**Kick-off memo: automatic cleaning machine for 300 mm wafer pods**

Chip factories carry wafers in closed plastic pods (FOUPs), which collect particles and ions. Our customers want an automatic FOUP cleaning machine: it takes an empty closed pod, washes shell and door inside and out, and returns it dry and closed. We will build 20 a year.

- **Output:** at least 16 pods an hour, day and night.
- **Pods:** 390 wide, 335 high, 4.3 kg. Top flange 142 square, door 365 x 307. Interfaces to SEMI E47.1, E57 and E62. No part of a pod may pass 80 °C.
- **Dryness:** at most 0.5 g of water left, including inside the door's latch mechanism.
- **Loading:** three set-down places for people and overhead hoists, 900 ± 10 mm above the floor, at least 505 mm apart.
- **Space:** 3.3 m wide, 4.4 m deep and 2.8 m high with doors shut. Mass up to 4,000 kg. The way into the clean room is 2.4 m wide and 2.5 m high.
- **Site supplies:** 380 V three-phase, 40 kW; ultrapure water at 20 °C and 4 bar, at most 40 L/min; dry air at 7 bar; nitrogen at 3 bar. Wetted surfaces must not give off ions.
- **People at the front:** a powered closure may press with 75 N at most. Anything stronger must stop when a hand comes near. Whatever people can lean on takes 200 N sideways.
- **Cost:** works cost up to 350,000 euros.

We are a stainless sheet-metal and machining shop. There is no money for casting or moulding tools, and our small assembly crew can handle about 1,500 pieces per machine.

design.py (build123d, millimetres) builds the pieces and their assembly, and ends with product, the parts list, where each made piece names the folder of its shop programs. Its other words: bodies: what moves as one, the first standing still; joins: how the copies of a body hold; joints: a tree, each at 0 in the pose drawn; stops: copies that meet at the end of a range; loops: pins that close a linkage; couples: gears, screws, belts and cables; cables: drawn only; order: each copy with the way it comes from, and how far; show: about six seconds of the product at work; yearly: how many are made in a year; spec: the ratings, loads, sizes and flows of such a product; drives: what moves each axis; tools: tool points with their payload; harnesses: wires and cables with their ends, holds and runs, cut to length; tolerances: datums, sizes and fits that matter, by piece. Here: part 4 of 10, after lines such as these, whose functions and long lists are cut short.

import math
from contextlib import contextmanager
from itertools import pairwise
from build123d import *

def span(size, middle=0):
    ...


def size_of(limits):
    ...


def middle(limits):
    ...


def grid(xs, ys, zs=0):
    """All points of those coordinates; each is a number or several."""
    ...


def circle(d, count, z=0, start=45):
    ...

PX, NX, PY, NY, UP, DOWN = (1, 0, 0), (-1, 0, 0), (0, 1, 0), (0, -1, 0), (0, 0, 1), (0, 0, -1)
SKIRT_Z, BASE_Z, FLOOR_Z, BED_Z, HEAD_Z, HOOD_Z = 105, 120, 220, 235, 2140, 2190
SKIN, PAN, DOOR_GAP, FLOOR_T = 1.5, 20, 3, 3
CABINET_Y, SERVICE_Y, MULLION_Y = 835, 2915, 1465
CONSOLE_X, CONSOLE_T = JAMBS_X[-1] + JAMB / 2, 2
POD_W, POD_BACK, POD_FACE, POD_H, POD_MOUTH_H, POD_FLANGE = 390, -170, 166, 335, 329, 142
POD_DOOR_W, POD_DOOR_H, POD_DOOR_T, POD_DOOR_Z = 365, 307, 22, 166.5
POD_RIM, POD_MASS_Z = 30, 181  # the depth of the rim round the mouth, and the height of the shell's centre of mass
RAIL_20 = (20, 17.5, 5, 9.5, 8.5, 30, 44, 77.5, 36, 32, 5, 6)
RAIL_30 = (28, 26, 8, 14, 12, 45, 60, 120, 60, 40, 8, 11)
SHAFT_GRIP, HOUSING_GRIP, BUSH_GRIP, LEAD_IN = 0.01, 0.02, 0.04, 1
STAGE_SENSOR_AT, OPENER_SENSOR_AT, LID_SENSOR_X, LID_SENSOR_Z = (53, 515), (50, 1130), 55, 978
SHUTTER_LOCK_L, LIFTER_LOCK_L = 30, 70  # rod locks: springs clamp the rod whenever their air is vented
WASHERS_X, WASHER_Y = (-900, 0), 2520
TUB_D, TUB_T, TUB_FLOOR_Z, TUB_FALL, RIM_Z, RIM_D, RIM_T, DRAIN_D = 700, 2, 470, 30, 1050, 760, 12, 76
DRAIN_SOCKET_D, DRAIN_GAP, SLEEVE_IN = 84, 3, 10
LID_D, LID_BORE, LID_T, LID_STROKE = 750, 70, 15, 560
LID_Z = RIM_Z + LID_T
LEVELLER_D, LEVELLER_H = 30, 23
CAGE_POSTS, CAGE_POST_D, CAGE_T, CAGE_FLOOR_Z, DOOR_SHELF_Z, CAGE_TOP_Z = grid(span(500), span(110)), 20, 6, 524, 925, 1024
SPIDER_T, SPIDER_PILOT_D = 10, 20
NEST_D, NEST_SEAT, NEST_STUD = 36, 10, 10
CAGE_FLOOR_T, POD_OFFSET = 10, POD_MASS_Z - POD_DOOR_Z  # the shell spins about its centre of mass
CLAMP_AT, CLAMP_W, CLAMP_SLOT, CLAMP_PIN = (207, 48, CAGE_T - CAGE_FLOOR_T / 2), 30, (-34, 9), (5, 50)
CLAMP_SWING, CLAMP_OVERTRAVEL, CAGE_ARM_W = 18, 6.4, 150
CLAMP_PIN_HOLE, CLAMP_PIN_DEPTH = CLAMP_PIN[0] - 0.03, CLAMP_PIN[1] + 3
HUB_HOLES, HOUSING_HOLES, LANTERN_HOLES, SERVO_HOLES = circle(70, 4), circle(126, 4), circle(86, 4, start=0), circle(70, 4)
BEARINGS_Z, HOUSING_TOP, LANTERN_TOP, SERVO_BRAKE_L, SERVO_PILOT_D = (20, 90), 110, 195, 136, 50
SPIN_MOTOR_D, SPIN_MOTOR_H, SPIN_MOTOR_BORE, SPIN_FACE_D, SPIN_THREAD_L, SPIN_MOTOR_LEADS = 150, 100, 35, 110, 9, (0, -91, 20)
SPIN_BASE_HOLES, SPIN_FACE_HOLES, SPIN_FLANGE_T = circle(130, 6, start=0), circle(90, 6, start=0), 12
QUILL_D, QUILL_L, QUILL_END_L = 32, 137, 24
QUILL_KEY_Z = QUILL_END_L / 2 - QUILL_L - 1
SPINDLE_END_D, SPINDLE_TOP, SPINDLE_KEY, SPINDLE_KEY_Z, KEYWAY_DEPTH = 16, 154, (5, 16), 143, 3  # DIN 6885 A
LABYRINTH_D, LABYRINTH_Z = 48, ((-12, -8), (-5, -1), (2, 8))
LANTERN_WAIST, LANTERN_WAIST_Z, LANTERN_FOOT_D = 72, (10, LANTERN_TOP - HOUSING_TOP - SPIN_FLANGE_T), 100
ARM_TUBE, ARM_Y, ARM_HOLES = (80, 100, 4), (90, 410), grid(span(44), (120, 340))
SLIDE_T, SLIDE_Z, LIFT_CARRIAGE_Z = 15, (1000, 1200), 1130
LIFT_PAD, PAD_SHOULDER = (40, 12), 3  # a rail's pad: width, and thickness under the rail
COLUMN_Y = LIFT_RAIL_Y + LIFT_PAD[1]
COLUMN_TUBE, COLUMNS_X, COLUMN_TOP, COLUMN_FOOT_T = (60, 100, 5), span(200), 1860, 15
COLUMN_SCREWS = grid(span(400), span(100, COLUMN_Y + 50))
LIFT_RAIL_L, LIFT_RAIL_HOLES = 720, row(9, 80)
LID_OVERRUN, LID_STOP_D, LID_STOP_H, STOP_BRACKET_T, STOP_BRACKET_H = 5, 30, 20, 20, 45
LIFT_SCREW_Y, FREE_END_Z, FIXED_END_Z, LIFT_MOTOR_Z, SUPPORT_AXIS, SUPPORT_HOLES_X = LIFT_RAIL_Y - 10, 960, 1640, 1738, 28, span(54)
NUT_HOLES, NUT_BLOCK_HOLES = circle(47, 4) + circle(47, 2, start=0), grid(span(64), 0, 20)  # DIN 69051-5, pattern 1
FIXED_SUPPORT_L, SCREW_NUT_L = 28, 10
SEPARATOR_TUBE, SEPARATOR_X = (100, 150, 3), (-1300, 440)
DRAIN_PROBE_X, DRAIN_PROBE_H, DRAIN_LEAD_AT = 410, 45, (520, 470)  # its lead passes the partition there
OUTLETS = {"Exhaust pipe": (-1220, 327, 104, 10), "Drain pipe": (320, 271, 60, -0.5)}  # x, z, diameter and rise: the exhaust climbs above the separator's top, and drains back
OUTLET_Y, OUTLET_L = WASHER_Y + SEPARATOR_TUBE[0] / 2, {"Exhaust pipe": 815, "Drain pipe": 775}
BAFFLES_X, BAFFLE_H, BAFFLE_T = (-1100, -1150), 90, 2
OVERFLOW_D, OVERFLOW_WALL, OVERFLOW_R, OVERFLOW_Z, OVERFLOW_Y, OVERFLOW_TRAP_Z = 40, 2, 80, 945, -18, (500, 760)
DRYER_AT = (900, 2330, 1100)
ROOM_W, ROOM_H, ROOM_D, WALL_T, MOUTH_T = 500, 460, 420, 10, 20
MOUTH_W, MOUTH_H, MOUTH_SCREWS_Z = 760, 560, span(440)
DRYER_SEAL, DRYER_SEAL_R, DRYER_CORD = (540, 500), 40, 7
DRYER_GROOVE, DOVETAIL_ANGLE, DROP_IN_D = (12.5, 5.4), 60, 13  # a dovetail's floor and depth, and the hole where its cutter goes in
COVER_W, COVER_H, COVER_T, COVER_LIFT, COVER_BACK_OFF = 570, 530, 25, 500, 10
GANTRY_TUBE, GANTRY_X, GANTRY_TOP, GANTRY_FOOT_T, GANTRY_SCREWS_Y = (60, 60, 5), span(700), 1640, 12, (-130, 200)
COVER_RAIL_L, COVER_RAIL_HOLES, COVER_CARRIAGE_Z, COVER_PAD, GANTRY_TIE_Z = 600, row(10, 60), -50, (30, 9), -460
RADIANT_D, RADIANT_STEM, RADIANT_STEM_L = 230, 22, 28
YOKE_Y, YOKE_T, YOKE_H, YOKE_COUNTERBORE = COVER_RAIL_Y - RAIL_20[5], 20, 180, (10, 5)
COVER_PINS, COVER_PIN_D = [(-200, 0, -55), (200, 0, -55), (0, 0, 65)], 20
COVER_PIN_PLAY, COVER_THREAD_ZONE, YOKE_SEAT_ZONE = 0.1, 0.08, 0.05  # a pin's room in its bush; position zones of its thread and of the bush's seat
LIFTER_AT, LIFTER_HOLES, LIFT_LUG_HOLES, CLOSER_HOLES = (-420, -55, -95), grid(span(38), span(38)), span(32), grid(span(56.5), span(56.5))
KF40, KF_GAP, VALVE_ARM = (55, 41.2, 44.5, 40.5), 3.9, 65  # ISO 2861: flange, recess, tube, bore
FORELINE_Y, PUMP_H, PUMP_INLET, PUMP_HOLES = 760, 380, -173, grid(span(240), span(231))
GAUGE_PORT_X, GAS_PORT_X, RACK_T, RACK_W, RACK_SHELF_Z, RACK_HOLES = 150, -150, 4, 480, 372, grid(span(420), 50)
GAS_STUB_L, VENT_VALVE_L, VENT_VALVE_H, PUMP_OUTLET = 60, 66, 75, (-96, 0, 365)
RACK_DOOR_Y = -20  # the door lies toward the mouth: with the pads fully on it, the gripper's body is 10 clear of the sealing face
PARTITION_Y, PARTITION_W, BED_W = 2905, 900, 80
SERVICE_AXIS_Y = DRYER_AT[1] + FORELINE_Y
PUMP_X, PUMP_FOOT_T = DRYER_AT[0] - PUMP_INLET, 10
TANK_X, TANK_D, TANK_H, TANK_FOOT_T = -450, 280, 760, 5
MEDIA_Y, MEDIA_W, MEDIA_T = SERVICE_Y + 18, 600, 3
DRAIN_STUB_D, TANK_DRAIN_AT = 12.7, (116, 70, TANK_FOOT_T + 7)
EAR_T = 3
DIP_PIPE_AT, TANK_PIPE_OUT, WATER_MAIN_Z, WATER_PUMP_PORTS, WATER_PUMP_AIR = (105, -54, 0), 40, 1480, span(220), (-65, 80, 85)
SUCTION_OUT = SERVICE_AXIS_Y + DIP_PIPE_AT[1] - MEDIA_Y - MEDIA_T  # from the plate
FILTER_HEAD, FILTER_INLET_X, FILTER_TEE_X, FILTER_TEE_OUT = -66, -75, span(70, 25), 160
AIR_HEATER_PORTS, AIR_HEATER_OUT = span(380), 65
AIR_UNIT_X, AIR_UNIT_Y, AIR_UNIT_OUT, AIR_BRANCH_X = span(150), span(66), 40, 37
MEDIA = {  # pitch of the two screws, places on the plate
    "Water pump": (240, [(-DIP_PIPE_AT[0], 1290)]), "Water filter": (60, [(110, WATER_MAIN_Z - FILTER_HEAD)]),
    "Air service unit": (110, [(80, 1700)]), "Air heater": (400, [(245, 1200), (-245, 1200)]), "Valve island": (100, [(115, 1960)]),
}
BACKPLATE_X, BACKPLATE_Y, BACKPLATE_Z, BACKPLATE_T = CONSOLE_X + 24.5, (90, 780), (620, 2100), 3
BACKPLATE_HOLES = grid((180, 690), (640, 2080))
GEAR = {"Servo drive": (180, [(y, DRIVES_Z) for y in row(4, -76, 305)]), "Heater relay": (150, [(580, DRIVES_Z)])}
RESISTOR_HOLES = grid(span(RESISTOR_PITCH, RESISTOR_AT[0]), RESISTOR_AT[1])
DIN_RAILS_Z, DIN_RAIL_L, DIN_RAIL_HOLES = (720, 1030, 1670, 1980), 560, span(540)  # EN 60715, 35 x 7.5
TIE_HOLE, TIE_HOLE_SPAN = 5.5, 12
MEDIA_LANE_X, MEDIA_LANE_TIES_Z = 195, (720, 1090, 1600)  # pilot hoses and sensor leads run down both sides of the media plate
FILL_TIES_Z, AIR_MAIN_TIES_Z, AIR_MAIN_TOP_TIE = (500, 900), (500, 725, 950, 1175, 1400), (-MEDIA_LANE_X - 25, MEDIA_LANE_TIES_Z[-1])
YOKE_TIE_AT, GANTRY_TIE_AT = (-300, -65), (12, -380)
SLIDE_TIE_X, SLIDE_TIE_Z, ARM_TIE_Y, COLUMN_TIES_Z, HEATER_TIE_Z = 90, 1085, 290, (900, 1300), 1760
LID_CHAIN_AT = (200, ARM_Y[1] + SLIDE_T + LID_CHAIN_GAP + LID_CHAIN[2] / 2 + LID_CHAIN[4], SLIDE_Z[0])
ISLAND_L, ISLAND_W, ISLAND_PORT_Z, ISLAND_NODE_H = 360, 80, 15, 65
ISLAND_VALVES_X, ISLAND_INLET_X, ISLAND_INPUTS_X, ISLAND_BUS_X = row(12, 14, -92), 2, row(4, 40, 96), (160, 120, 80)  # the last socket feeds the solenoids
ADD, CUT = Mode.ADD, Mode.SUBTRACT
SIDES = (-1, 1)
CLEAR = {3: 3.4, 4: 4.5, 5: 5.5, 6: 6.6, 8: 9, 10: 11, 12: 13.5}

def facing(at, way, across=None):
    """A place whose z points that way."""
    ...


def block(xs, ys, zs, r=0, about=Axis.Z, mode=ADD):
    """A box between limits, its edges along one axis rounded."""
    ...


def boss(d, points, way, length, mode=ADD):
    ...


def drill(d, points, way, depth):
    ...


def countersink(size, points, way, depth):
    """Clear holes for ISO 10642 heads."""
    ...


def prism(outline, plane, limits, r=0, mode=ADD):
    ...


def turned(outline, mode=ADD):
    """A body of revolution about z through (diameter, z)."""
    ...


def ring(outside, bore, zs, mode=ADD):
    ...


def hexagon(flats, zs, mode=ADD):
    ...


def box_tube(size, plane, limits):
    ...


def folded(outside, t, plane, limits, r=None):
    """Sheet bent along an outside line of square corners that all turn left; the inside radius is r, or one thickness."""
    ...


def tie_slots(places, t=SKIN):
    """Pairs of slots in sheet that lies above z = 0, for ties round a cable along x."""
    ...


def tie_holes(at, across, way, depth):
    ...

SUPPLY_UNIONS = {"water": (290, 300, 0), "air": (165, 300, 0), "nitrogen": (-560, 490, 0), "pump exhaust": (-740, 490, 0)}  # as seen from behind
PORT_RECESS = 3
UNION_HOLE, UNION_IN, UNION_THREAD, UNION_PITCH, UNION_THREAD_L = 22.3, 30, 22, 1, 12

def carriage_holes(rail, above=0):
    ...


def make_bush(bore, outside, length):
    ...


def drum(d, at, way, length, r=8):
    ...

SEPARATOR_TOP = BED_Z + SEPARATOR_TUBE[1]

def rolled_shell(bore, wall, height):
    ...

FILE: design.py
def make_spindle_housing():
    spigot, seat = LID_BORE - 0.1, 62 - HOUSING_GRIP
    with BuildPart() as housing:
        turned([(40.6, -LID_T), (spigot, -LID_T), (spigot, 0), (146, 0), (146, 12), (100, 12), (100, HOUSING_TOP), (seat + LEAD_IN, HOUSING_TOP), (seat, HOUSING_TOP - LEAD_IN),
                (seat, BEARINGS_Z[0]), (55 + LEAD_IN, BEARINGS_Z[0]), (55, BEARINGS_Z[0] - LEAD_IN), (55, 11), (40.6, 11)])
        for zs in LABYRINTH_Z:
            ring(LABYRINTH_D, 40, zs, CUT)
        drill(4.2, (0, 0, 5), NY, 73)  # nitrogen purge
        drill(5, (0, -73, 5), PY, 8)
        drill(CLEAR[6], HOUSING_HOLES, UP, 12)
        drill(5, [(x, y, HOUSING_TOP) for x, y, _ in LANTERN_HOLES], DOWN, 13)
    return housing.part


HUB_Z, LOCK_NUT_Z = CAGE_TOP_Z + SPIDER_T - LID_Z, BEARINGS_Z[1] + 16


def make_spindle():
    pilot, seat, thread_top, (key_w, key_l) = SPIDER_PILOT_D - 0.05, 30 + SHAFT_GRIP, LOCK_NUT_Z + 14, SPINDLE_KEY
    with BuildPart() as shaft:
        turned([(0, HUB_Z - 6), (pilot - LEAD_IN, HUB_Z - 6), (pilot, HUB_Z - 6 + LEAD_IN), (pilot, HUB_Z), (90, HUB_Z), (90, HUB_Z + 12), (40, HUB_Z + 12), (40, BEARINGS_Z[0] - LEAD_IN), (40 - LEAD_IN, BEARINGS_Z[0]),
                (seat, BEARINGS_Z[0]), (seat, LOCK_NUT_Z - LEAD_IN), (30, LOCK_NUT_Z), (30, thread_top - LEAD_IN), (30 - 2 * LEAD_IN, thread_top),
                (SPINDLE_END_D, thread_top), (SPINDLE_END_D, SPINDLE_TOP - LEAD_IN), (SPINDLE_END_D - LEAD_IN, SPINDLE_TOP), (0, SPINDLE_TOP)])
        with BuildSketch(Plane.XZ.offset(KEYWAY_DEPTH - SPINDLE_END_D / 2)), Locations((0, SPINDLE_KEY_Z)):
            SlotOverall(key_l, key_w, rotation=90)
        extrude(amount=-KEYWAY_DEPTH, mode=CUT)
        drill(6, [(x, y, HUB_Z) for x, y, _ in HUB_HOLES], UP, 12)
    return shaft.part


def make_parallel_key(width, length):  # DIN 6885 A
    with BuildPart() as key:
        with BuildSketch():
            SlotOverall(length, width)
        extrude(amount=width)
    return key.part


def make_bearing_spacer():
    return make_bush(30.1, 38, size_of(BEARINGS_Z) - 16)


def make_lock_nut():
    with BuildPart() as nut:
        turned([(30, 0), (39, 0), (45, 2), (45, 12), (30, 12)])
        drill(5, circle(45, 4), UP, 12)
    return nut.part


def make_lantern():
    top, (foot, head) = LANTERN_TOP - HOUSING_TOP, LANTERN_WAIST_Z
    with BuildPart() as lantern:
        turned([(54, -3.9), (61.9, -3.9), (61.9, 0), (LANTERN_FOOT_D, 0), (LANTERN_FOOT_D, foot), (LANTERN_WAIST, foot), (LANTERN_WAIST, head), (SPIN_MOTOR_D, head), (SPIN_MOTOR_D, top), (54, top)])
        drill(CLEAR[5], LANTERN_HOLES, UP, foot)
        drill(10, [(x, y, top) for x, y, _ in LANTERN_HOLES], DOWN, SPIN_FLANGE_T)  # the foot's screws and their key pass
        drill(CLEAR[6], [(x, y, top) for x, y, _ in SPIN_BASE_HOLES], DOWN, SPIN_FLANGE_T)
        block(span(20), span(100), (24, 68), 8, Axis.Y, CUT)  # reaches the coupling's screws
    return lantern.part


def make_drive_quill():
    """Hangs from the torque motor's turning face through its bore, so that the cage is driven without gears or backlash."""
    pilot, neck, (key_w, key_l) = SPIN_MOTOR_BORE - 0.05, QUILL_END_L - QUILL_L, SPINDLE_KEY
    with BuildPart() as quill:
        turned([(0, -QUILL_L), (SPINDLE_END_D - LEAD_IN, -QUILL_L), (SPINDLE_END_D, LEAD_IN - QUILL_L), (SPINDLE_END_D, neck), (QUILL_D, neck), (QUILL_D, -8), (pilot, -5), (pilot, 0),
                (SPIN_FACE_D, 0), (SPIN_FACE_D, SPIN_FLANGE_T), (0, SPIN_FLANGE_T)])
        with BuildSketch(Plane.XZ.offset(KEYWAY_DEPTH - SPINDLE_END_D / 2)), Locations((0, QUILL_KEY_Z)):
            SlotOverall(key_l, key_w, rotation=90)
        extrude(amount=-KEYWAY_DEPTH, mode=CUT)
        drill(CLEAR[6], SPIN_FACE_HOLES, UP, SPIN_FLANGE_T)
    return quill.part


def cradle(half_width, thickness, nests, reach=190):
    """An open deck, its top at the nests' feet, whose front corners leave room for the jaws."""
    arm, foot = CAGE_ARM_W / 2, CAGE_T - thickness
    half = [(45, -reach), (165, -arm), (half_width, -arm), (half_width, arm), (165, arm), (45, reach)]
    prism(half + [(-x, y) for x, y in half[::-1]], Plane.XY, (foot, CAGE_T), 8)
    drill(250, (0, min(0, nests[0][1]), foot), UP, thickness)
    drill(NEST_STUD, [(x, y, foot) for x, y, _ in nests], UP, thickness)


def nest_points(width, height, y=0):
    return [(width / 2 + 0.5, y, 0), (0, y + height / 2 + 0.5, 0), (-width / 2 - 0.5, y, 0), (0, y - height / 2 - 0.5, 0)]


BODY_NESTS, DOOR_NESTS = nest_points(POD_W, POD_MOUTH_H), nest_points(POD_DOOR_W, POD_DOOR_H)
ROTOR_NESTS, RACK_DOOR_NESTS = nest_points(POD_W, POD_MOUTH_H, POD_OFFSET), nest_points(POD_DOOR_W, POD_DOOR_H, RACK_DOOR_Y)
CAGE_HALF = CAGE_POSTS[-1][0] + CAGE_POST_D


def make_rotor_floor():
    x, y, z = CLAMP_AT
    with BuildPart() as plate:
        cradle(CAGE_HALF, CAGE_FLOOR_T, ROTOR_NESTS, 200)
        drill(CAGE_POST_D + 0.1, [(px, py, CAGE_T) for px, py, _ in CAGE_POSTS], DOWN, CAGE_FLOOR_T)
        for side in SIDES:
            block([side * (x + end) for end in CLAMP_SLOT], span(CLAMP_W + 0.6, side * y), span(CAGE_FLOOR_T, z), mode=CUT)
            drill(CLAMP_PIN_HOLE, (side * x, side * CAGE_ARM_W / 2, z), (0, -side, 0), CLAMP_PIN_DEPTH)
    return plate.part


def make_rotor_shelf():
    with BuildPart() as plate:
        cradle(CAGE_HALF, CAGE_T, DOOR_NESTS)
        drill(CAGE_POST_D + 0.1, CAGE_POSTS, UP, CAGE_T)
    return plate.part


def make_pod_clamp():
    """Drawn shut. At rest its tail's weight holds it open; from 60 rpm the tail flies out and the hook bears on the pod's rim, with 80 N at 500 rpm."""
    rim = CAGE_T + NEST_SEAT + POD_RIM - CLAMP_AT[2]
    with BuildPart() as clamp:
        prism([(-7, -50), (30, -50), (70, -28), (70, -12), (7, -12), (7, rim + 10), (-24, rim + 10), (-24, rim), (-7, rim)], Plane.XZ, span(CLAMP_W), 4.5)
        drill(CLAMP_PIN[0] + 0.2, (0, -CLAMP_W / 2, 0), PY, CLAMP_W)
    return clamp.part

def make_clamp_pin():  # ISO 2338
    with BuildPart() as pin:
        boss(CLAMP_PIN[0], (0, 0, 0), UP, CLAMP_PIN[1])
    return pin.part


def make_rotor_spider():
    with BuildPart() as plate:
        block(span(2 * CAGE_HALF), span(150), (0, SPIDER_T), 8)
        drill(CAGE_POST_D + 0.1, CAGE_POSTS, UP, SPIDER_T)
        drill(CLEAR[6], HUB_HOLES, UP, SPIDER_T)
        drill(SPIDER_PILOT_D, (0, 0, 0), UP, SPIDER_T)
        drill(70, grid(span(360), 0), UP, SPIDER_T)
    return plate.part


def make_rotor_post():
    with BuildPart() as post:
        boss(CAGE_POST_D, (0, 0, CAGE_T - CAGE_FLOOR_T), UP, CAGE_TOP_Z + SPIDER_T - CAGE_FLOOR_Z + CAGE_FLOOR_T - CAGE_T)
    return post.part


def make_nest():
    with BuildPart() as nest:
        turned([(0, -CAGE_T), (NEST_STUD + 0.05, -CAGE_T), (NEST_STUD + 0.05, 0), (NEST_D, 0), (NEST_D, NEST_SEAT + 12), (0, NEST_SEAT + 12)])
        prism([(-NEST_D, NEST_SEAT), (0, NEST_SEAT), (0, NEST_SEAT + 8), (4, NEST_SEAT + 12), (-NEST_D, NEST_SEAT + 12)], Plane.XZ, span(NEST_D), mode=CUT)
    return nest.part


COLUMN_Z, COLUMN_GAP = BED_Z + COLUMN_FOOT_T, size_of(COLUMNS_X) - COLUMN_TUBE[0]
LIFT_RAIL_Z, LIFT_STOP_Z, LIFT_STOP_Y = LIFT_CARRIAGE_Z + LID_STROKE / 2, SLIDE_Z[1] + LID_STROKE + LID_OVERRUN, ARM_Y[1] + SLIDE_T / 2
LIFT_STOP_X, TOP_SENSOR_Z = (COLUMN_GAP - STOP_BRACKET_T) / 2, LIFT_STOP_Z - 3


def make_column_foot():
    with BuildPart() as foot:
        block(span(470), span(140), (0, COLUMN_FOOT_T), 10)
        drill(CLEAR[10], [(x, y - COLUMN_Y - COLUMN_TUBE[1] / 2, 0) for x, y, _ in COLUMN_SCREWS] + grid(COLUMNS_X, 0), UP, COLUMN_FOOT_T)
    return foot.part


def make_lift_column():
    with BuildPart() as column:
        box_tube(COLUMN_TUBE, Plane.XY, (0, COLUMN_TOP - COLUMN_Z))
        drill(12, grid(0, -COLUMN_TUBE[1] / 2, [LIFT_RAIL_Z + z - COLUMN_Z for z in LIFT_RAIL_HOLES]), PY, 6)  # the tap runs out here
        drill(25, (-COLUMN_TUBE[0] / 2, 0, COLUMN_TOP - COLUMN_Z - 40), PX, COLUMN_TUBE[0])  # for a sling
        for z in (*COLUMN_TIES_Z, HEATER_TIE_Z):
            tie_holes((0, COLUMN_TUBE[1] / 2, z - COLUMN_Z), PX, NY, 6)
    return column.part


def rail_pad(rail, size, length, holes):
    """A flat bar welded along a tube. Seat, shoulder and threads of both pads are cut in one setting, after the last weld."""
    width, thickness = size
    with BuildPart() as pad:
        block(span(length), span(width), (-thickness, PAD_SHOULDER))
        block(span(length), (-width / 2, rail[0] / 2), (0, PAD_SHOULDER), mode=CUT)
        drill(rail[2], grid(holes, 0), DOWN, thickness)
    return pad.part


def make_lift_rail_pad():
    return rail_pad(RAIL_30, LIFT_PAD, LIFT_RAIL_L, LIFT_RAIL_HOLES)


def make_stop_bracket():
    """It stands on the motor plate, against a column. Its arm holds the buffer over the slide, and its leg the limit sensor."""
    nose, leg, under = LIFT_STOP_Y - LIFT_SCREW_Y, (-7, 8), LIFT_STOP_Z + LID_STOP_H - LIFT_MOTOR_Z
    tip, top = nose - LID_STOP_D / 2, under + STOP_BRACKET_H
    with BuildPart() as bracket:
        prism([(leg[0], 0), (leg[1], 0), (leg[1], under), (90, under), (90, top), (tip, top), (tip, under), (leg[0], under)], Plane.YZ, span(STOP_BRACKET_T))
        drill(8, (0, nose, under), UP, 25)
        drill(12, (0, leg[0], TOP_SENSOR_Z - LIFT_MOTOR_Z), PY, size_of(leg))
    return bracket.part


def make_lid_stop():
    with BuildPart() as buffer:
        turned([(0, -20), (8, -20), (8, 0), (LID_STOP_D, 0), (LID_STOP_D, LID_STOP_H - 2), (LID_STOP_D - 4, LID_STOP_H), (0, LID_STOP_H)])
    return buffer.part


def make_levelling_element():
    """Set while the lid lies on its rim, and then locked by the screw through it."""
    with BuildPart() as element:
        ring(LEVELLER_D, CLEAR[8], (0, LEVELLER_H))
        ring(LEVELLER_D, 20, (7, 10), CUT)  # the fine thread between its two rings
        ring(LEVELLER_D, 26, (16, 17), CUT)  # the seat of the spherical washer
    return element.part


def make_column_tie():
    with BuildPart() as tie:
        block(span(COLUMN_GAP), (0, 15), span(70))
        drill(6, grid(SUPPORT_HOLES_X, 0), PY, 15)
        drill(12, grid(span(2 * LID_SENSOR_X), 0, LID_SENSOR_Z - FREE_END_Z), PY, 15)  # for the lid's sensor, on either hand
    return tie.part


def make_lift_motor_plate():
    with BuildPart() as plate:
        block(span(COLUMN_GAP), (-32, 90), (-10, 0))
        drill(SERVO_PILOT_D, (0, 0, 0), DOWN, 10)
        drill(5, SERVO_HOLES, DOWN, 10)
    return plate.part


def support_block(length, bore):
    block(span(70), (-SUPPORT_AXIS, 10), span(length))
    block(span(40), (0, 20), span(length))
    drill(bore, (0, 0, -length / 2), UP, length)
    drill(CLEAR[6], grid(SUPPORT_HOLES_X, 10), NY, SUPPORT_AXIS + 10)


def make_fixed_support():
    with BuildPart() as support:
        support_block(FIXED_SUPPORT_L, 22.1)
        drill(26.1, (0, 0, -3.05), UP, 6.1)
    return support.part


def make_free_support():
    with BuildPart() as support:
        support_block(20, 32.06)
    return support.part


def make_fixed_support_ring():
    with BuildPart() as inner:
        ring(22, 15, span(FIXED_SUPPORT_L))
        ring(26, 15, span(6))
    return inner.part


def make_free_support_ring():
    with BuildPart() as bearing:
        Cylinder(16, 9)
        chamfer(bearing.edges().filter_by(GeomType.CIRCLE), 0.4)
        with Locations(*grid(0, 0, span(9))):
            Torus(11.75, 1.36, mode=CUT)
        drill(15, (0, 0, -4.5), UP, 9)
    return bearing.part


def make_lift_screw():
    top, seat = FIXED_END_Z - FREE_END_Z, 15 + SHAFT_GRIP
    with BuildPart() as screw:
        turned([(0, -10), (seat - LEAD_IN, -10), (seat, LEAD_IN - 10), (seat, 4.5), (20, 4.5), (20, top), (seat, top), (seat, top + FIXED_SUPPORT_L - LEAD_IN), (15, top + FIXED_SUPPORT_L),
                (15, top + 40), (12, top + 40), (12, top + 60), (0, top + 60)])
        block(span(4), (0, 7.2), (top + 44, top + 58))
    return screw.part


def make_screw_lock_nut():
    """The lid hangs by it on the fixed support's inner ring."""
    with BuildPart() as nut:
        turned([(15, 0), (21, 0), (21, 1), (30, 1), (30, SCREW_NUT_L), (15, SCREW_NUT_L)])
        block(span(22), span(22), (0, SCREW_NUT_L), mode=Mode.INTERSECT)
    return nut.part


def make_lift_nut():
    with BuildPart() as nut:
        turned([(20.1, -10), (58, -10), (58, 0), (36, 0), (36, 41), (20.1, 41)])
        block(span(60), span(44), (-10, 41), mode=Mode.INTERSECT)
        drill(CLEAR[6], NUT_HOLES, DOWN, 10)
    return nut.part


def make_nut_block():
    face = ARM_Y[1] + SLIDE_T - LIFT_SCREW_Y
    with BuildPart() as holder:
        block(span(90), (face, 25), (0, 40))
        drill(36.1, (0, 0, 0), UP, 40)
        drill(6, NUT_HOLES, UP, 18)
        drill(8, [(x, face, z) for x, _, z in NUT_BLOCK_HOLES], PY, 18)
    return holder.part


def make_lift_slide():
    with BuildPart() as plate:
        block(span(264), (0, SLIDE_T), (0, size_of(SLIDE_Z)), 25, Axis.Y)
        block((0, LID_CHAIN_AT[0] + 25), (0, SLIDE_T), (0, 100), 8, Axis.Y)  # leads the chain
        block(span(24, -LID_SENSOR_X), (0, SLIDE_T), (LID_SENSOR_Z - SLIDE_Z[0] - 4, 10), 4, Axis.Y)  # the flag that tells the sensor that the lid is shut
        drill(CLEAR[8], [(x + across, 0, LIFT_CARRIAGE_Z - SLIDE_Z[0] + along) for x in COLUMNS_X for along, across, _ in carriage_holes(RAIL_30)] + NUT_BLOCK_HOLES, PY, SLIDE_T)
        tie_holes((LID_CHAIN_AT[0], 0, SLIDE_TIE_Z - SLIDE_Z[0]), PX, PY, SLIDE_T)
        drill(TIE_HOLE, (SLIDE_TIE_X, 0, size_of(SLIDE_Z) - 8), PY, SLIDE_T)
    return plate.part


def make_lid_arm():
    with BuildPart() as arm:
        box_tube(ARM_TUBE, Plane.XZ, (-ARM_Y[1], -ARM_Y[0]))
        drill(CLEAR[8], [(x, y, ARM_TUBE[1] / 2) for x, y, _ in ARM_HOLES], DOWN, ARM_TUBE[1])
        drill(15, [(x, y, ARM_TUBE[1] / 2) for x, y, _ in ARM_HOLES], DOWN, ARM_TUBE[2])  # the screws' heads pass the upper wall
        tie_holes((0, ARM_TIE_Y, ARM_TUBE[1] / 2), PX, DOWN, ARM_TUBE[2])
    return arm.part


def make_separator():
    width, height, wall = SEPARATOR_TUBE
    with BuildPart() as duct:
        box_tube(SEPARATOR_TUBE, Plane.YZ, SEPARATOR_X)
        drill(DRAIN_SOCKET_D, grid(WASHERS_X, 0, height / 2), DOWN, wall)
        drill(OVERFLOW_D - 2 * OVERFLOW_WALL, (TANK_X, OVERFLOW_Y, height / 2), DOWN, wall)
        drill(20, (DRAIN_PROBE_X, 0, height / 2), DOWN, wall)
        for x, z, d, _ in OUTLETS.values():
            drill(d - 4, (x, width / 2, z - BED_Z - height / 2), NY, wall)
    return duct.part


def make_separator_end():
    with BuildPart() as plate:
        block(span(3), span(SEPARATOR_TUBE[0]), span(SEPARATOR_TUBE[1]), 4.5, Axis.X)
    return plate.part


def make_separator_baffle():
    """One hangs and one stands, so that the air turns twice and drops its mist; the water runs back through the notch."""
    width, height, wall = SEPARATOR_TUBE
    foot = wall - height / 2
    with BuildPart() as plate:
        block(span(BAFFLE_T), span(width - 2 * wall - 0.6), (foot, foot + BAFFLE_H), 3, Axis.X)
        block(span(BAFFLE_T), span(12), span(16, foot), 3, Axis.X, CUT)
    return plate.part


def make_resistivity_probe():
    tip = SEPARATOR_TUBE[2] + 2 - SEPARATOR_TUBE[1]
    with BuildPart() as probe:
        turned([(0, tip), (14, tip), (14, -12), (20, -12), (20, 10), (24, 10), (24, DRAIN_PROBE_H - 8), (10, DRAIN_PROBE_H), (0, DRAIN_PROBE_H)])
        hexagon(27, (0, 10))
        ring(11, 5, (tip, tip + 25), CUT)  # the water stands between the two electrodes
    return probe.part


def outlet_pipe(name):
    """Its inner end is mitred to the separator's wall."""
    _, _, d, rise = OUTLETS[name]
    with BuildPart() as pipe:
        ring(d, d - 4, (-d, OUTLET_L[name]))
        split(bisect_by=Plane.XY.rotated((0, rise, 0)))
    return pipe.part


def make_exhaust_pipe():
    return outlet_pipe("Exhaust pipe")


def make_drain_pipe():
    return outlet_pipe("Drain pipe")


def make_drain_trap():
    """The pipe ends at the origin. The wall between inlet and outlet dips 60 into the water."""
    d, axis_y, outlet_z = OUTLETS["Drain pipe"][2], 55, -35
    with BuildPart() as trap:
        drum(100, (0, axis_y, -150), UP, 195, 6)
        boss(d + 8, (0, -30, 0), PY, 30 + axis_y)
        boss(d + 16, (0, -30, 0), PY, 12)  # holds the lip seal
        boss(50, (0, axis_y, outlet_z), PY, 85)
        drill(92, (0, axis_y, -146), UP, 187)
        drill(d - BUSH_GRIP, (0, -30, 0), PY, 30)
        drill(d - 4, (0, 0, 0), PY, axis_y)
        drill(44, (0, axis_y, outlet_z), PY, 85)
        block(span(94), span(3, axis_y), (-117, 42))
    return trap.part


OVERFLOW_H, OVERFLOW_REACH = OVERFLOW_Z - SEPARATOR_TOP, SERVICE_AXIS_Y - TANK_D / 2 + TUB_T - WASHER_Y - OVERFLOW_Y
OVERFLOW_DIP, OVERFLOW_CROWN = OVERFLOW_TRAP_Z[0] + OVERFLOW_R - SEPARATOR_TOP, OVERFLOW_TRAP_Z[1] - OVERFLOW_R - SEPARATOR_TOP  # the centres of the two return bends


def make_overflow_pipe():
    """The tank can neither run over nor take the supply's pressure. The water in the S bend, renewed at each filling, shuts the waste air out with 22 mbar."""
    r = OVERFLOW_R
    with BuildPart() as pipe:
        with BuildLine(Plane.YZ) as axis:
            Line((0, 0), (0, OVERFLOW_CROWN))
            CenterArc((r, OVERFLOW_CROWN), r, 0, 180)
            Line((2 * r, OVERFLOW_CROWN), (2 * r, OVERFLOW_DIP))
            CenterArc((3 * r, OVERFLOW_DIP), r, 180, 180)
            FilletPolyline((4 * r, OVERFLOW_DIP), (4 * r, OVERFLOW_H), (OVERFLOW_REACH, OVERFLOW_H), radius=r)
        with BuildSketch():
            Circle(OVERFLOW_D / 2)
            Circle(OVERFLOW_D / 2 - OVERFLOW_WALL, mode=CUT)
        sweep(path=axis.wire())
    return pipe.part


# ---------------------------------------------------------------- vacuum dryer

GANTRY_Z = BED_Z + GANTRY_FOOT_T - DRYER_AT[2]
COVER_RAIL_Z = COVER_CARRIAGE_Z + COVER_LIFT / 2
PUMP_STUB_L = FORELINE_Y - VALVE_ARM - KF_GAP - ROOM_D
FORELINE_L = DRYER_AT[2] - VALVE_ARM - BED_Z - PUMP_H - 2 * KF_GAP


def make_gantry_foot():
    with BuildPart() as foot:
        block(span(BED_W), (GANTRY_SCREWS_Y[0] - 25, GANTRY_SCREWS_Y[1] + 25), (-GANTRY_FOOT_T, 0), 8)
        drill(CLEAR[10], grid(0, GANTRY_SCREWS_Y), DOWN, GANTRY_FOOT_T)
    return foot.part


def make_gantry_post():
    half = GANTRY_TUBE[1] / 2
    with BuildPart() as post:
        box_tube(GANTRY_TUBE, Plane.XY, (GANTRY_Z, GANTRY_TOP - DRYER_AT[2]))
        drill(9, grid(0, -half, [COVER_RAIL_Z + z for z in COVER_RAIL_HOLES]), PY, 6)  # the tap runs out here
        drill(8, grid(0, half, MOUTH_SCREWS_Z), NY, 6)
        tie_holes((half, *GANTRY_TIE_AT), PY, NX, GANTRY_TUBE[2])
    return post.part


def make_cover_rail_pad():
    return rail_pad(RAIL_20, COVER_PAD, COVER_RAIL_L, COVER_RAIL_HOLES)


def make_chamber_mouth():
    with BuildPart() as flange:
        block(span(MOUTH_W), (0, MOUTH_T), span(MOUTH_H), 15, Axis.Y)
        block(span(ROOM_W), (0, MOUTH_T), span(ROOM_H), 5, Axis.Y, CUT)
        with BuildSketch(Plane.XZ, mode=Mode.PRIVATE) as line:
            RectangleRounded(*DRYER_SEAL, DRYER_SEAL_R)
        with BuildSketch(), Locations((DRYER_SEAL[0] / 2, DRYER_GROOVE[1] / 2)):
            Trapezoid(*DRYER_GROOVE, DOVETAIL_ANGLE, rotation=180)
        sweep(path=line.sketch.wires()[0], mode=CUT)
        drill(DROP_IN_D, (0, 0, -DRYER_SEAL[1] / 2), PY, DRYER_GROOVE[1])
        drill(CLEAR[8], grid(GANTRY_X, 0, MOUTH_SCREWS_Z), PY, MOUTH_T)
        drill(20, grid(GANTRY_X, 0, MOUTH_H / 2 - 28), PY, MOUTH_T)  # for a sling
    return flange.part


def make_chamber_level_plate():
    """The bottom and, turned over, the roof."""
    with BuildPart() as plate:
        block(span(ROOM_W + 2 * WALL_T), (MOUTH_T, ROOM_D), span(WALL_T))
        drill(4, [(x, y + ROOM_D / 2, WALL_T / 2) for x, y, _ in RACK_HOLES], DOWN, 8.2)
        drill(RADIANT_STEM + 0.5, (0, ROOM_D / 2, WALL_T / 2), DOWN, WALL_T)
    return plate.part


def make_chamber_side_plate():
    with BuildPart() as plate:
        block(span(WALL_T), (MOUTH_T, ROOM_D), span(ROOM_H))
    return plate.part


def make_chamber_back_plate():
    with BuildPart() as plate:
        block(span(ROOM_W + 2 * WALL_T), (0, WALL_T), span(ROOM_H + 2 * WALL_T))
        for x, d in ((0, KF40[2]), (GAUGE_PORT_X, KF40[2]), (GAS_PORT_X, 6.35)):
            drill(d, (x, 0, 0), PY, WALL_T)
    return plate.part


def kf_stub(size, length):
    """ISO 2861: the face is z = 0, the tube runs down from it."""
    outside, recess, tube, bore = size
    with BuildPart() as stub:
        turned([(recess, 0), (outside, 0), (outside, -3), (tube, -3 - (outside - tube) / 2 * math.tan(math.radians(15))), (tube, -length), (bore, -length), (bore, -2.5), (recess, -2.5)])
    return stub.part


def make_pump_stub():
    return kf_stub(KF40, PUMP_STUB_L)


def make_gas_stub():
    return make_bush(4.55, 6.35, GAS_STUB_L)


def make_vent_valve():
    with BuildPart() as valve:
        ring(6.35, 4.55, (0, VENT_VALVE_L))
        block(span(27), (-11, 14), span(27, VENT_VALVE_L / 2), 2, Axis.Y)
        boss(20, (0, 14, VENT_VALVE_L / 2), PY, 16)
        drum(38, (0, 28, VENT_VALVE_L / 2), PY, VENT_VALVE_H - 28, 3)
    return valve.part


def make_centring_ring(size):
    with BuildPart() as centring:
        ring(size[1] - 0.2, size[1] - 2, span(KF_GAP + 4))
        ring(size[1] + 11, size[1] - 2, span(KF_GAP))
    return centring.part


def make_clamp_half(size):
    outside, bore, rim = size[0], size[2] + 3, KF_GAP / 2 + 3
    flank = rim + (outside - bore) / 2 * math.tan(math.radians(15))
    root = rim - 2 * math.tan(math.radians(15))
    with BuildPart() as half:
        boss(outside + 14, (0, 0, -9), UP, 18)
        block(span(outside + 36), span(14), span(12))
        turned([(0, -9), (bore, -9), (bore, -flank), (outside + 4, -root), (outside + 4, root), (bore, flank), (bore, 9), (0, 9)], CUT)
        split(bisect_by=Plane.ZX)
    return half.part


VALVE_BODY_Z = (VALVE_ARM - KF40[2] / 2 - 3, VALVE_ARM + KF40[2] / 2 + 8)


def make_vacuum_valve():
    (low, top), port = VALVE_BODY_Z, (*KF40[:3], 40)
    with BuildPart() as valve:
        for place, length in ((facing((0, 0, 0), DOWN), low + 1), (facing((VALVE_ARM, 0, VALVE_ARM), PX), VALVE_ARM)):
            with Locations(place):
                add(kf_stub(port, length))
        boss(64, (0, 0, low), UP, top - low)
        drill(59, (0, 0, low + 3), UP, top - low - 6)
        for way in (DOWN, PX):
            drill(port[3], (0, 0, VALVE_ARM), way, 33)
        block(span(64), span(64), (top, top + 8))  # the actuator
        turned([(0, top), (62, top), (62, 205), (10, 205), (10, 211), (5, 211), (5, 205), (0, 205)])
    return valve.part


def make_foreline():
    with BuildPart() as hose:
        with Locations(facing((0, 0, 0), DOWN), Pos(0, 0, FORELINE_L)):
            add(kf_stub(KF40, 40))
        turned([(KF40[3], FORELINE_L - 40), (KF40[3], 40), *[(KF40[2] + 8 * (k % 2), 40 + k * (FORELINE_L - 80) / 40) for k in range(41)]])
    return hose.part


def make_vacuum_gauge():
    with BuildPart() as gauge:
        add(kf_stub(KF40, 26))
        block(span(48), span(48), (-85, -25), 4)
    return gauge.part


def make_vacuum_pump():
    with BuildPart() as pump:
        drum(320, (-240, 0, 175), PX, 210, 30)
        drum(190, (-60, 0, 175), PX, 300, 15)
        block((20, 200), span(130), (250, 320), 10)
        for x in span(240):
            block(span(40, x), span(260), (0, PUMP_FOOT_T))
            block(span(30, x), span(120), (0, 120))
        with Locations((PUMP_INLET, 0, PUMP_H)):
            add(kf_stub(KF40, 55))
        boss(28, PUMP_OUTLET, DOWN, 40)
        drill(13, PUMP_OUTLET, DOWN, PORT_RECESS)
        drill(CLEAR[8], PUMP_HOLES, UP, PUMP_FOOT_T)
    return pump.part


def make_cover_seal():
    with BuildPart() as seal:
        with BuildSketch(Plane.XZ, mode=Mode.PRIVATE) as line:
            RectangleRounded(*DRYER_SEAL, DRYER_SEAL_R)
        with BuildSketch(), Locations((DRYER_SEAL[0] / 2, 0)):
            Circle(DRYER_CORD / 2)
        sweep(path=line.sketch.wires()[0])
    return seal.part


def make_heater_mat():
    with BuildPart() as mat:
        block(span(340), span(400), (0, 2), 10)
        block(span(40), span(30), (2, 10), 4)
    return mat.part


def make_radiant_heater():
    """One shines up into the shell and one down on the door's wafer side. The O-ring in its collar seals on the wall, and the leads leave through the stem."""
    with BuildPart() as heater:
        turned([(0, -RADIANT_STEM_L), (RADIANT_STEM, -RADIANT_STEM_L), (RADIANT_STEM, 0), (40, 0), (40, 4), (RADIANT_STEM, 4), (RADIANT_STEM, 7), (RADIANT_D, 7), (RADIANT_D, 13), (0, 13)])
    return heater.part


def make_rack_floor():
    with BuildPart() as plate:
        cradle(RACK_W / 2, CAGE_T, BODY_NESTS)
        countersink(4, [(x, y, CAGE_T) for x, y, _ in RACK_HOLES], DOWN, CAGE_T)
    return plate.part


def make_rack_shelf():
    with BuildPart() as plate:
        cradle(RACK_W / 2, CAGE_T, RACK_DOOR_NESTS)
    return plate.part


def make_rack_side():
    with BuildPart() as plate:
        block(span(RACK_T), span(130), (CAGE_T, RACK_SHELF_Z))
        block(span(RACK_T), span(80), (40, RACK_SHELF_Z - 34), 20, Axis.X, CUT)
    return plate.part


def make_vacuum_cover():
    with BuildPart() as cover:
        block(span(COVER_W), (-COVER_T, 0), span(COVER_H), 40, Axis.Y)
        drill(12, [(x, -COVER_T, z) for x, _, z in COVER_PINS + [(0, 0, 0)]], PY, 20.5)
    return cover.part


def make_cover_pin():
    with BuildPart() as pin:
        turned([(0, -15), (12, -15), (12, -3), (9.5, -3), (9.5, 0), (COVER_PIN_D - COVER_PIN_PLAY, 0), (COVER_PIN_D - COVER_PIN_PLAY, 102), (COVER_PIN_D - 3, 104), (0, 104)])
    return pin.part


def make_cover_yoke():
    with BuildPart() as yoke:
        block((LIFTER_AT[0] - 30, MOUTH_W / 2), (-YOKE_T, 0), span(YOKE_H), 15, Axis.Y)
        drill(23, COVER_PINS, NY, YOKE_T)
        for d, depth in ((CLEAR[5], YOKE_T), YOKE_COUNTERBORE):
            drill(d, [(x + across, -YOKE_T, COVER_CARRIAGE_Z + along) for x in GANTRY_X for along, across, _ in carriage_holes(RAIL_20)], PY, depth)
        drill(CLEAR[8], [(x, 0, z) for x, z, _ in CLOSER_HOLES] + grid([LIFTER_AT[0] + x for x in LIFT_LUG_HOLES], 0, LIFTER_AT[2] + 42), NY, YOKE_T)
        tie_holes((YOKE_TIE_AT[0], 0, YOKE_TIE_AT[1]), PX, NY, YOKE_T)
    return yoke.part


def make_closing_cylinder():
    with BuildPart() as barrel:
        block(span(75.5), span(75.5), (0, 46), 6)
        drill(63, (0, 0, 10), UP, 12 + COVER_BACK_OFF)
        drill(20.1, (0, 0, 10), UP, 36)
        drill(8, CLOSER_HOLES, UP, 18)
    return barrel.part


def make_closing_rod():
    shoulder, piston = -YOKE_Y - COVER_T, 10 + COVER_BACK_OFF
    with BuildPart() as rod:
        turned([(0, piston), (62.9, piston), (62.9, piston + 12), (20, piston + 12), (20, shoulder), (12, shoulder), (12, shoulder + 15), (0, shoulder + 15)])
    return rod.part


def make_lifting_cylinder():  # ISO 15552, 40 bore
    head = -LIFTER_LOCK_L
    end = head - COVER_LIFT - 105
    with BuildPart() as barrel:
        block(span(50), span(50), (end, 0), 9)
        for zs in ((head - 33, 0), (end, end + 33)):
            block(span(54), span(54), zs, 5)
        drum(44, (0, 0, head / 2 - 5), PX, 70, 3)  # the rod lock's spring cartridge
        boss(35, (0, 0, 0), UP, 21)
        drill(40, (0, 0, head - 40), DOWN, COVER_LIFT + 25)
        drill(16.1, (0, 0, 21), DOWN, 61 - head)
        drill(6, LIFTER_HOLES, DOWN, 16)
        drill(4, grid(0, -27, (head - 16, end + 16)), PY, 11)  # ports with push-in cartridges
    return barrel.part


def make_lifting_rod():
    piston = -LIFTER_LOCK_L - COVER_LIFT - 40
    with BuildPart() as rod:
        turned([(0, 54), (12, 54), (12, 30), (16, 30), (16, piston), (39.9, piston), (39.9, piston - 25), (0, piston - 25)])
    return rod.part


def make_lifter_bracket():
    with BuildPart() as plate:
        block((-30, GANTRY_X[0] - GANTRY_TUBE[0] / 2 - LIFTER_AT[0]), (-30, 48), (0, 10))
        drill(35.3, (0, 0, 0), UP, 10)
        drill(CLEAR[6], LIFTER_HOLES, UP, 10)
    return plate.part


def make_lifter_lug():
    face = YOKE_Y - LIFTER_AT[1]
    with BuildPart() as lug:
        block(span(52), (face, 15), span(24))
        drill(12, (0, 0, -12), UP, 24)
        drill(8, grid(LIFT_LUG_HOLES, face), PY, 19)
    return lug.part


# ---------------------------------------------------------------- water, air and electrics

HEATER_THREAD, HEATER_PITCH, HEATER_THREAD_L = 77, 2, 14
HEATER_AT = (45, 85, 0)  # toward the rear door, where it lifts out past pump, filter and air unit
TANK_PORTS = {"Tank heater": (HEATER_AT, HEATER_THREAD), "Level switch": ((-95, 0, 0), 20), "Tank breather": ((-45, -90, 0), 20), "Dip pipe": (DIP_PIPE_AT, 19.05), "Fill pipe": ((45, -104, 0), 12.7)}
TANK_LID_T = 20
LOW_LEVEL, DRAW_LEVEL, HEATED = 200, 225, (255, 755)  # below the lid's top: the pump draws air before the elements' heated length is bare
INLET_VALVE_L, INLET_VALVE_PILOT, REGULATOR_L, PURGE_OUTLET = 70, (0, 70, 30), 140, (0, 16, 120)


def make_tank_bottom():
    with BuildPart() as plate:
        block(span(TANK_D + 14), span(TANK_D + 14), (0, TANK_FOOT_T), 12)
        drill(CLEAR[8], PUMP_HOLES, UP, TANK_FOOT_T)
    return plate.part


def make_tank_shell():
    with BuildPart() as shell:
        add(rolled_shell(TANK_D, TUB_T, TANK_H))
        drill(OVERFLOW_D, (0, 0, OVERFLOW_Z - BED_Z - TANK_FOOT_T), NY, TANK_D)
        drill(DRAIN_STUB_D, (0, TANK_DRAIN_AT[1], TANK_DRAIN_AT[2] - TANK_FOOT_T), PX, TANK_D)
    return shell.part


def make_tank_lid():
    with BuildPart() as lid:
        boss(TANK_D + 10, (0, 0, 0), DOWN, TANK_LID_T)
        for at, d in TANK_PORTS.values():
            drill(d, at, DOWN, TANK_LID_T)
    return lid.part


def make_dip_pipe():
    return make_bush(15.85, 19.05, TANK_PIPE_OUT + DRAW_LEVEL)


def make_fill_pipe():
    """Fresh water comes in at the bottom, so that none stands there."""
    return make_bush(10.3, 12.7, TANK_PIPE_OUT + TANK_LID_T + TANK_H - 5)


def make_drain_coupling():
    with BuildPart() as coupling:
        turned([(0, 0), (DRAIN_STUB_D, 0), (DRAIN_STUB_D, 38), (18, 41), (18, 58), (21, 58), (21, 75), (0, 75)])
        drill(10.3, (0, 0, 0), UP, 48)
        drill(12, (0, 0, 75), DOWN, 18)
    return coupling.part


def make_tank_heater():
    with BuildPart() as heater:
        turned([(0, -HEATER_THREAD_L), (HEATER_THREAD, -HEATER_THREAD_L), (HEATER_THREAD, 20), (110, 20), (110, 100), (0, 100)])
        hexagon(90, (0, 16))
        boss(12, circle(50, 6), DOWN, HEATED[0])  # cold ends
        boss(16, circle(50, 6, -HEATED[0]), DOWN, size_of(HEATED))
    return heater.part


def make_level_switch():
    with BuildPart() as probe:
        turned([(0, -LOW_LEVEL), (10, -LOW_LEVEL), (10, -14), (20, -14), (20, 0), (32, 0), (32, 60), (0, 60)])
    return probe.part


def make_tank_breather():
    with BuildPart() as breather:
        turned([(10, -14), (20, -14), (20, 10), (50, 20), (50, 70), (16, 78), (16, 88), (10, 88)])
        hexagon(27, (0, 8))
        boss(12, (0, 0, 44), UP, 2)  # the membrane
    return breather.part


def make_leak_sensor():
    with BuildPart() as sensor:
        turned([(0, 0), (26, 0), (26, 2), (22, 2), (22, 11), (8, 14), (0, 14)])
    return sensor.part


def union_nut():
    """Screws onto the inner end of a bulkhead union."""
    hexagon(27, (-UNION_THREAD_L, 10))
    drill(UNION_THREAD, (0, 0, 0), DOWN, UNION_THREAD_L)


def make_inlet_valve():
    with BuildPart() as valve:
        union_nut()
        block(span(40), span(36), (10, 50), 4)
        boss(22, (0, 0, 50), UP, INLET_VALVE_L - 50)
        drum(38, (0, 12, INLET_VALVE_PILOT[2]), PY, INLET_VALVE_PILOT[1] - 12, 4)
        drill(10, (0, 0, INLET_VALVE_L), DOWN, PORT_RECESS)
    return valve.part


def make_nitrogen_regulator():
    with BuildPart() as regulator:
        union_nut()
        boss(42, (0, -14, 30), PY, 40)
        drum(32, (0, 20, 30), PY, 50, 5)  # the knob
        boss(10, (0, 0, 30), PX, 30)
        boss(40, (30, 0, 30), PX, 18)  # the gauge
        turned([(0, 48), (12, 48), (12, 58), (28, 62), (28, 104), (12, 108), (12, REGULATOR_L), (0, REGULATOR_L)])  # the filter
        block(span(20), (-10, PURGE_OUTLET[1]), span(16, PURGE_OUTLET[2]), 2)
    return regulator.part


def ear_holes(table, z=0):
    return [(x, y + end, z) for pitch, places in table.values() for x, y in places for end in span(pitch)]


def ears(table, name, width=30):
    """The strap by which a bought unit is screwed to its plate."""
    pitch = table[name][0]
    block(span(width), span(pitch + 14), (0, EAR_T), 3)
    drill(CLEAR[5], grid(0, span(pitch)), UP, EAR_T)


def make_media_plate():
    with BuildPart() as plate:
        folded([(HEAD_Z - BED_Z, -24), (HEAD_Z - BED_Z, 0), (0, 0), (0, -24)], MEDIA_T, Plane.YZ, span(MEDIA_W))
        drill(5, [(x, z - BED_Z, 0) for x, z, _ in ear_holes(MEDIA)], DOWN, MEDIA_T)
        drill(OVERFLOW_D + 4, (0, OVERFLOW_Z - BED_Z, 0), DOWN, MEDIA_T)
        ties = grid(span(2 * MEDIA_LANE_X), MEDIA_LANE_TIES_Z) + grid(SUPPLY_UNIONS["water"][0] + TANK_X, FILL_TIES_Z) + grid(SUPPLY_UNIONS["air"][0] + TANK_X, AIR_MAIN_TIES_Z) + grid(*AIR_MAIN_TOP_TIE)
        tie_slots([facing((x, z - BED_Z, 0), DOWN, PY) for x, z, _ in ties], MEDIA_T)
    return plate.part


def make_water_pump():
    with BuildPart() as pump:
        ears(MEDIA, "Water pump", 100)
        block(span(70), span(160), (0, 150), 8)
        drum(140, (-90, 0, 85), PX, 180)
        boss(28, (0, WATER_PUMP_PORTS[0], SUCTION_OUT), PY, size_of(WATER_PUMP_PORTS))
        boss(14, WATER_PUMP_AIR, NY, 15)
        for y, way in zip(WATER_PUMP_PORTS, (PY, NY)):
            drill(16, (0, y, SUCTION_OUT), way, PORT_RECESS)
    return pump.part


def make_water_filter():
    with BuildPart() as housing:
        ears(MEDIA, "Water filter", 60)
        block(span(100), span(60, FILTER_HEAD), (0, 130), 8)
        drum(95, (0, FILTER_HEAD, 75), NY, 270, 20)
        boss(28, (FILTER_INLET_X, FILTER_HEAD, SUCTION_OUT), PX, 30)
        drill(16, (FILTER_INLET_X, FILTER_HEAD, SUCTION_OUT), PX, PORT_RECESS)
        block(span(28, middle(FILTER_TEE_X)), span(28, FILTER_HEAD), (130, FILTER_TEE_OUT + 14), 4)
        boss(24, (FILTER_TEE_X[0], FILTER_HEAD, FILTER_TEE_OUT), PX, size_of(FILTER_TEE_X))
        for x, way in zip(FILTER_TEE_X, (PX, NX)):
            drill(13, (x, FILTER_HEAD, FILTER_TEE_OUT), way, PORT_RECESS)
    return housing.part


def make_air_heater():
    with BuildPart() as heater:
        ears(MEDIA, "Air heater")
        block(span(30), span(200), (0, 40))
        drum(76, (0, -150, AIR_HEATER_OUT), PY, 300)
        boss(19, (0, AIR_HEATER_PORTS[0], AIR_HEATER_OUT), PY, size_of(AIR_HEATER_PORTS))
        for y, way in zip(AIR_HEATER_PORTS, (PY, NY)):
            drill(13, (0, y, AIR_HEATER_OUT), way, PORT_RECESS)
        block(span(60), (50, 130), (90, 135), 5)
    return heater.part

def make_air_service_unit():
    with BuildPart() as unit:
        ears(MEDIA, "Air service unit")
        block(AIR_UNIT_X, AIR_UNIT_Y, (0, 2 * AIR_UNIT_OUT), 5)
        drum(56, (-42, -140, 45), PY, 240)
        boss(42, (-42, 0, 2 * AIR_UNIT_OUT), UP, 22)
        for d, x, y, way in ((11, AIR_UNIT_X[0], 0, PX), (11, AIR_UNIT_X[1], 0, NX), (11, AIR_BRANCH_X, AIR_UNIT_Y[0], PY), (7, AIR_BRANCH_X, AIR_UNIT_Y[1], NY)):
            drill(d, (x, y, AIR_UNIT_OUT), way, PORT_RECESS)
    return unit.part


def make_valve_island():
    """The outlets, the air inlet and the sensors' terminals face -y; the air goes on from +y."""
    with BuildPart() as island:
        ears(MEDIA, "Valve island", 200)
        block(span(ISLAND_L), span(ISLAND_W), (0, 30), 3)
        with Locations(*grid(ISLAND_VALVES_X, 0, 45)):
            Box(13, 76, 30)
        block((15, ISLAND_L / 2), span(76), (30, ISLAND_NODE_H - 6), 3)
        boss(14, grid(ISLAND_BUS_X, 0, ISLAND_NODE_H), DOWN, 6)
        drill(10, [(ISLAND_INLET_X, -ISLAND_W / 2, ISLAND_PORT_Z), (ISLAND_INPUTS_X[-1], ISLAND_W / 2 - 1, ISLAND_PORT_Z)], PY, 1)
    return island.part


def make_backplate():
    with BuildPart() as plate:
        block(span(size_of(BACKPLATE_Y)), span(size_of(BACKPLATE_Z)), (-BACKPLATE_T, 0), 5)
        with Locations((-middle(BACKPLATE_Y), -middle(BACKPLATE_Z))):
            drill(CLEAR[6], BACKPLATE_HOLES, DOWN, BACKPLATE_T)
            drill(5, ear_holes(GEAR) + RESISTOR_HOLES + grid([middle(BACKPLATE_Y) + x for x in DIN_RAIL_HOLES], DIN_RAILS_Z), DOWN, BACKPLATE_T)
    return plate.part


BEARER_T = BACKPLATE_X - BACKPLATE_T - CONSOLE_X - SKIN


def make_backplate_bearer():
    with BuildPart() as bearer:
        box_tube((40, BEARER_T, 3), Plane.YZ, (PAN + 4, CABINET_Y + 10))
        drill(6, [(x, 0, BEARER_T / 2) for x, _, _ in BACKPLATE_HOLES[::2]], DOWN, 4)
    return bearer.part


def make_mounting_rail():
    half = [(13.5, 0), (13.5, 6.5), (17.5, 6.5), (17.5, 7.5), (12.5, 7.5), (12.5, 1)]
    with BuildPart() as rail:
        prism(half + [(-y, z) for y, z in half[::-1]], Plane.YZ, span(DIN_RAIL_L))
        drill(CLEAR[5], grid(DIN_RAIL_HOLES, 0), UP, 1)
    return rail.part


def rail_foot(width):
    """Hooks over a top-hat rail, EN 60715."""
    prism([(-17.8, 4), (17.8, 4), (16.9, 6.45), (-16.9, 6.45)], Plane.YZ, span(width), mode=CUT)
    block(span(width), span(35.1), (6.45, 7.5), mode=CUT)
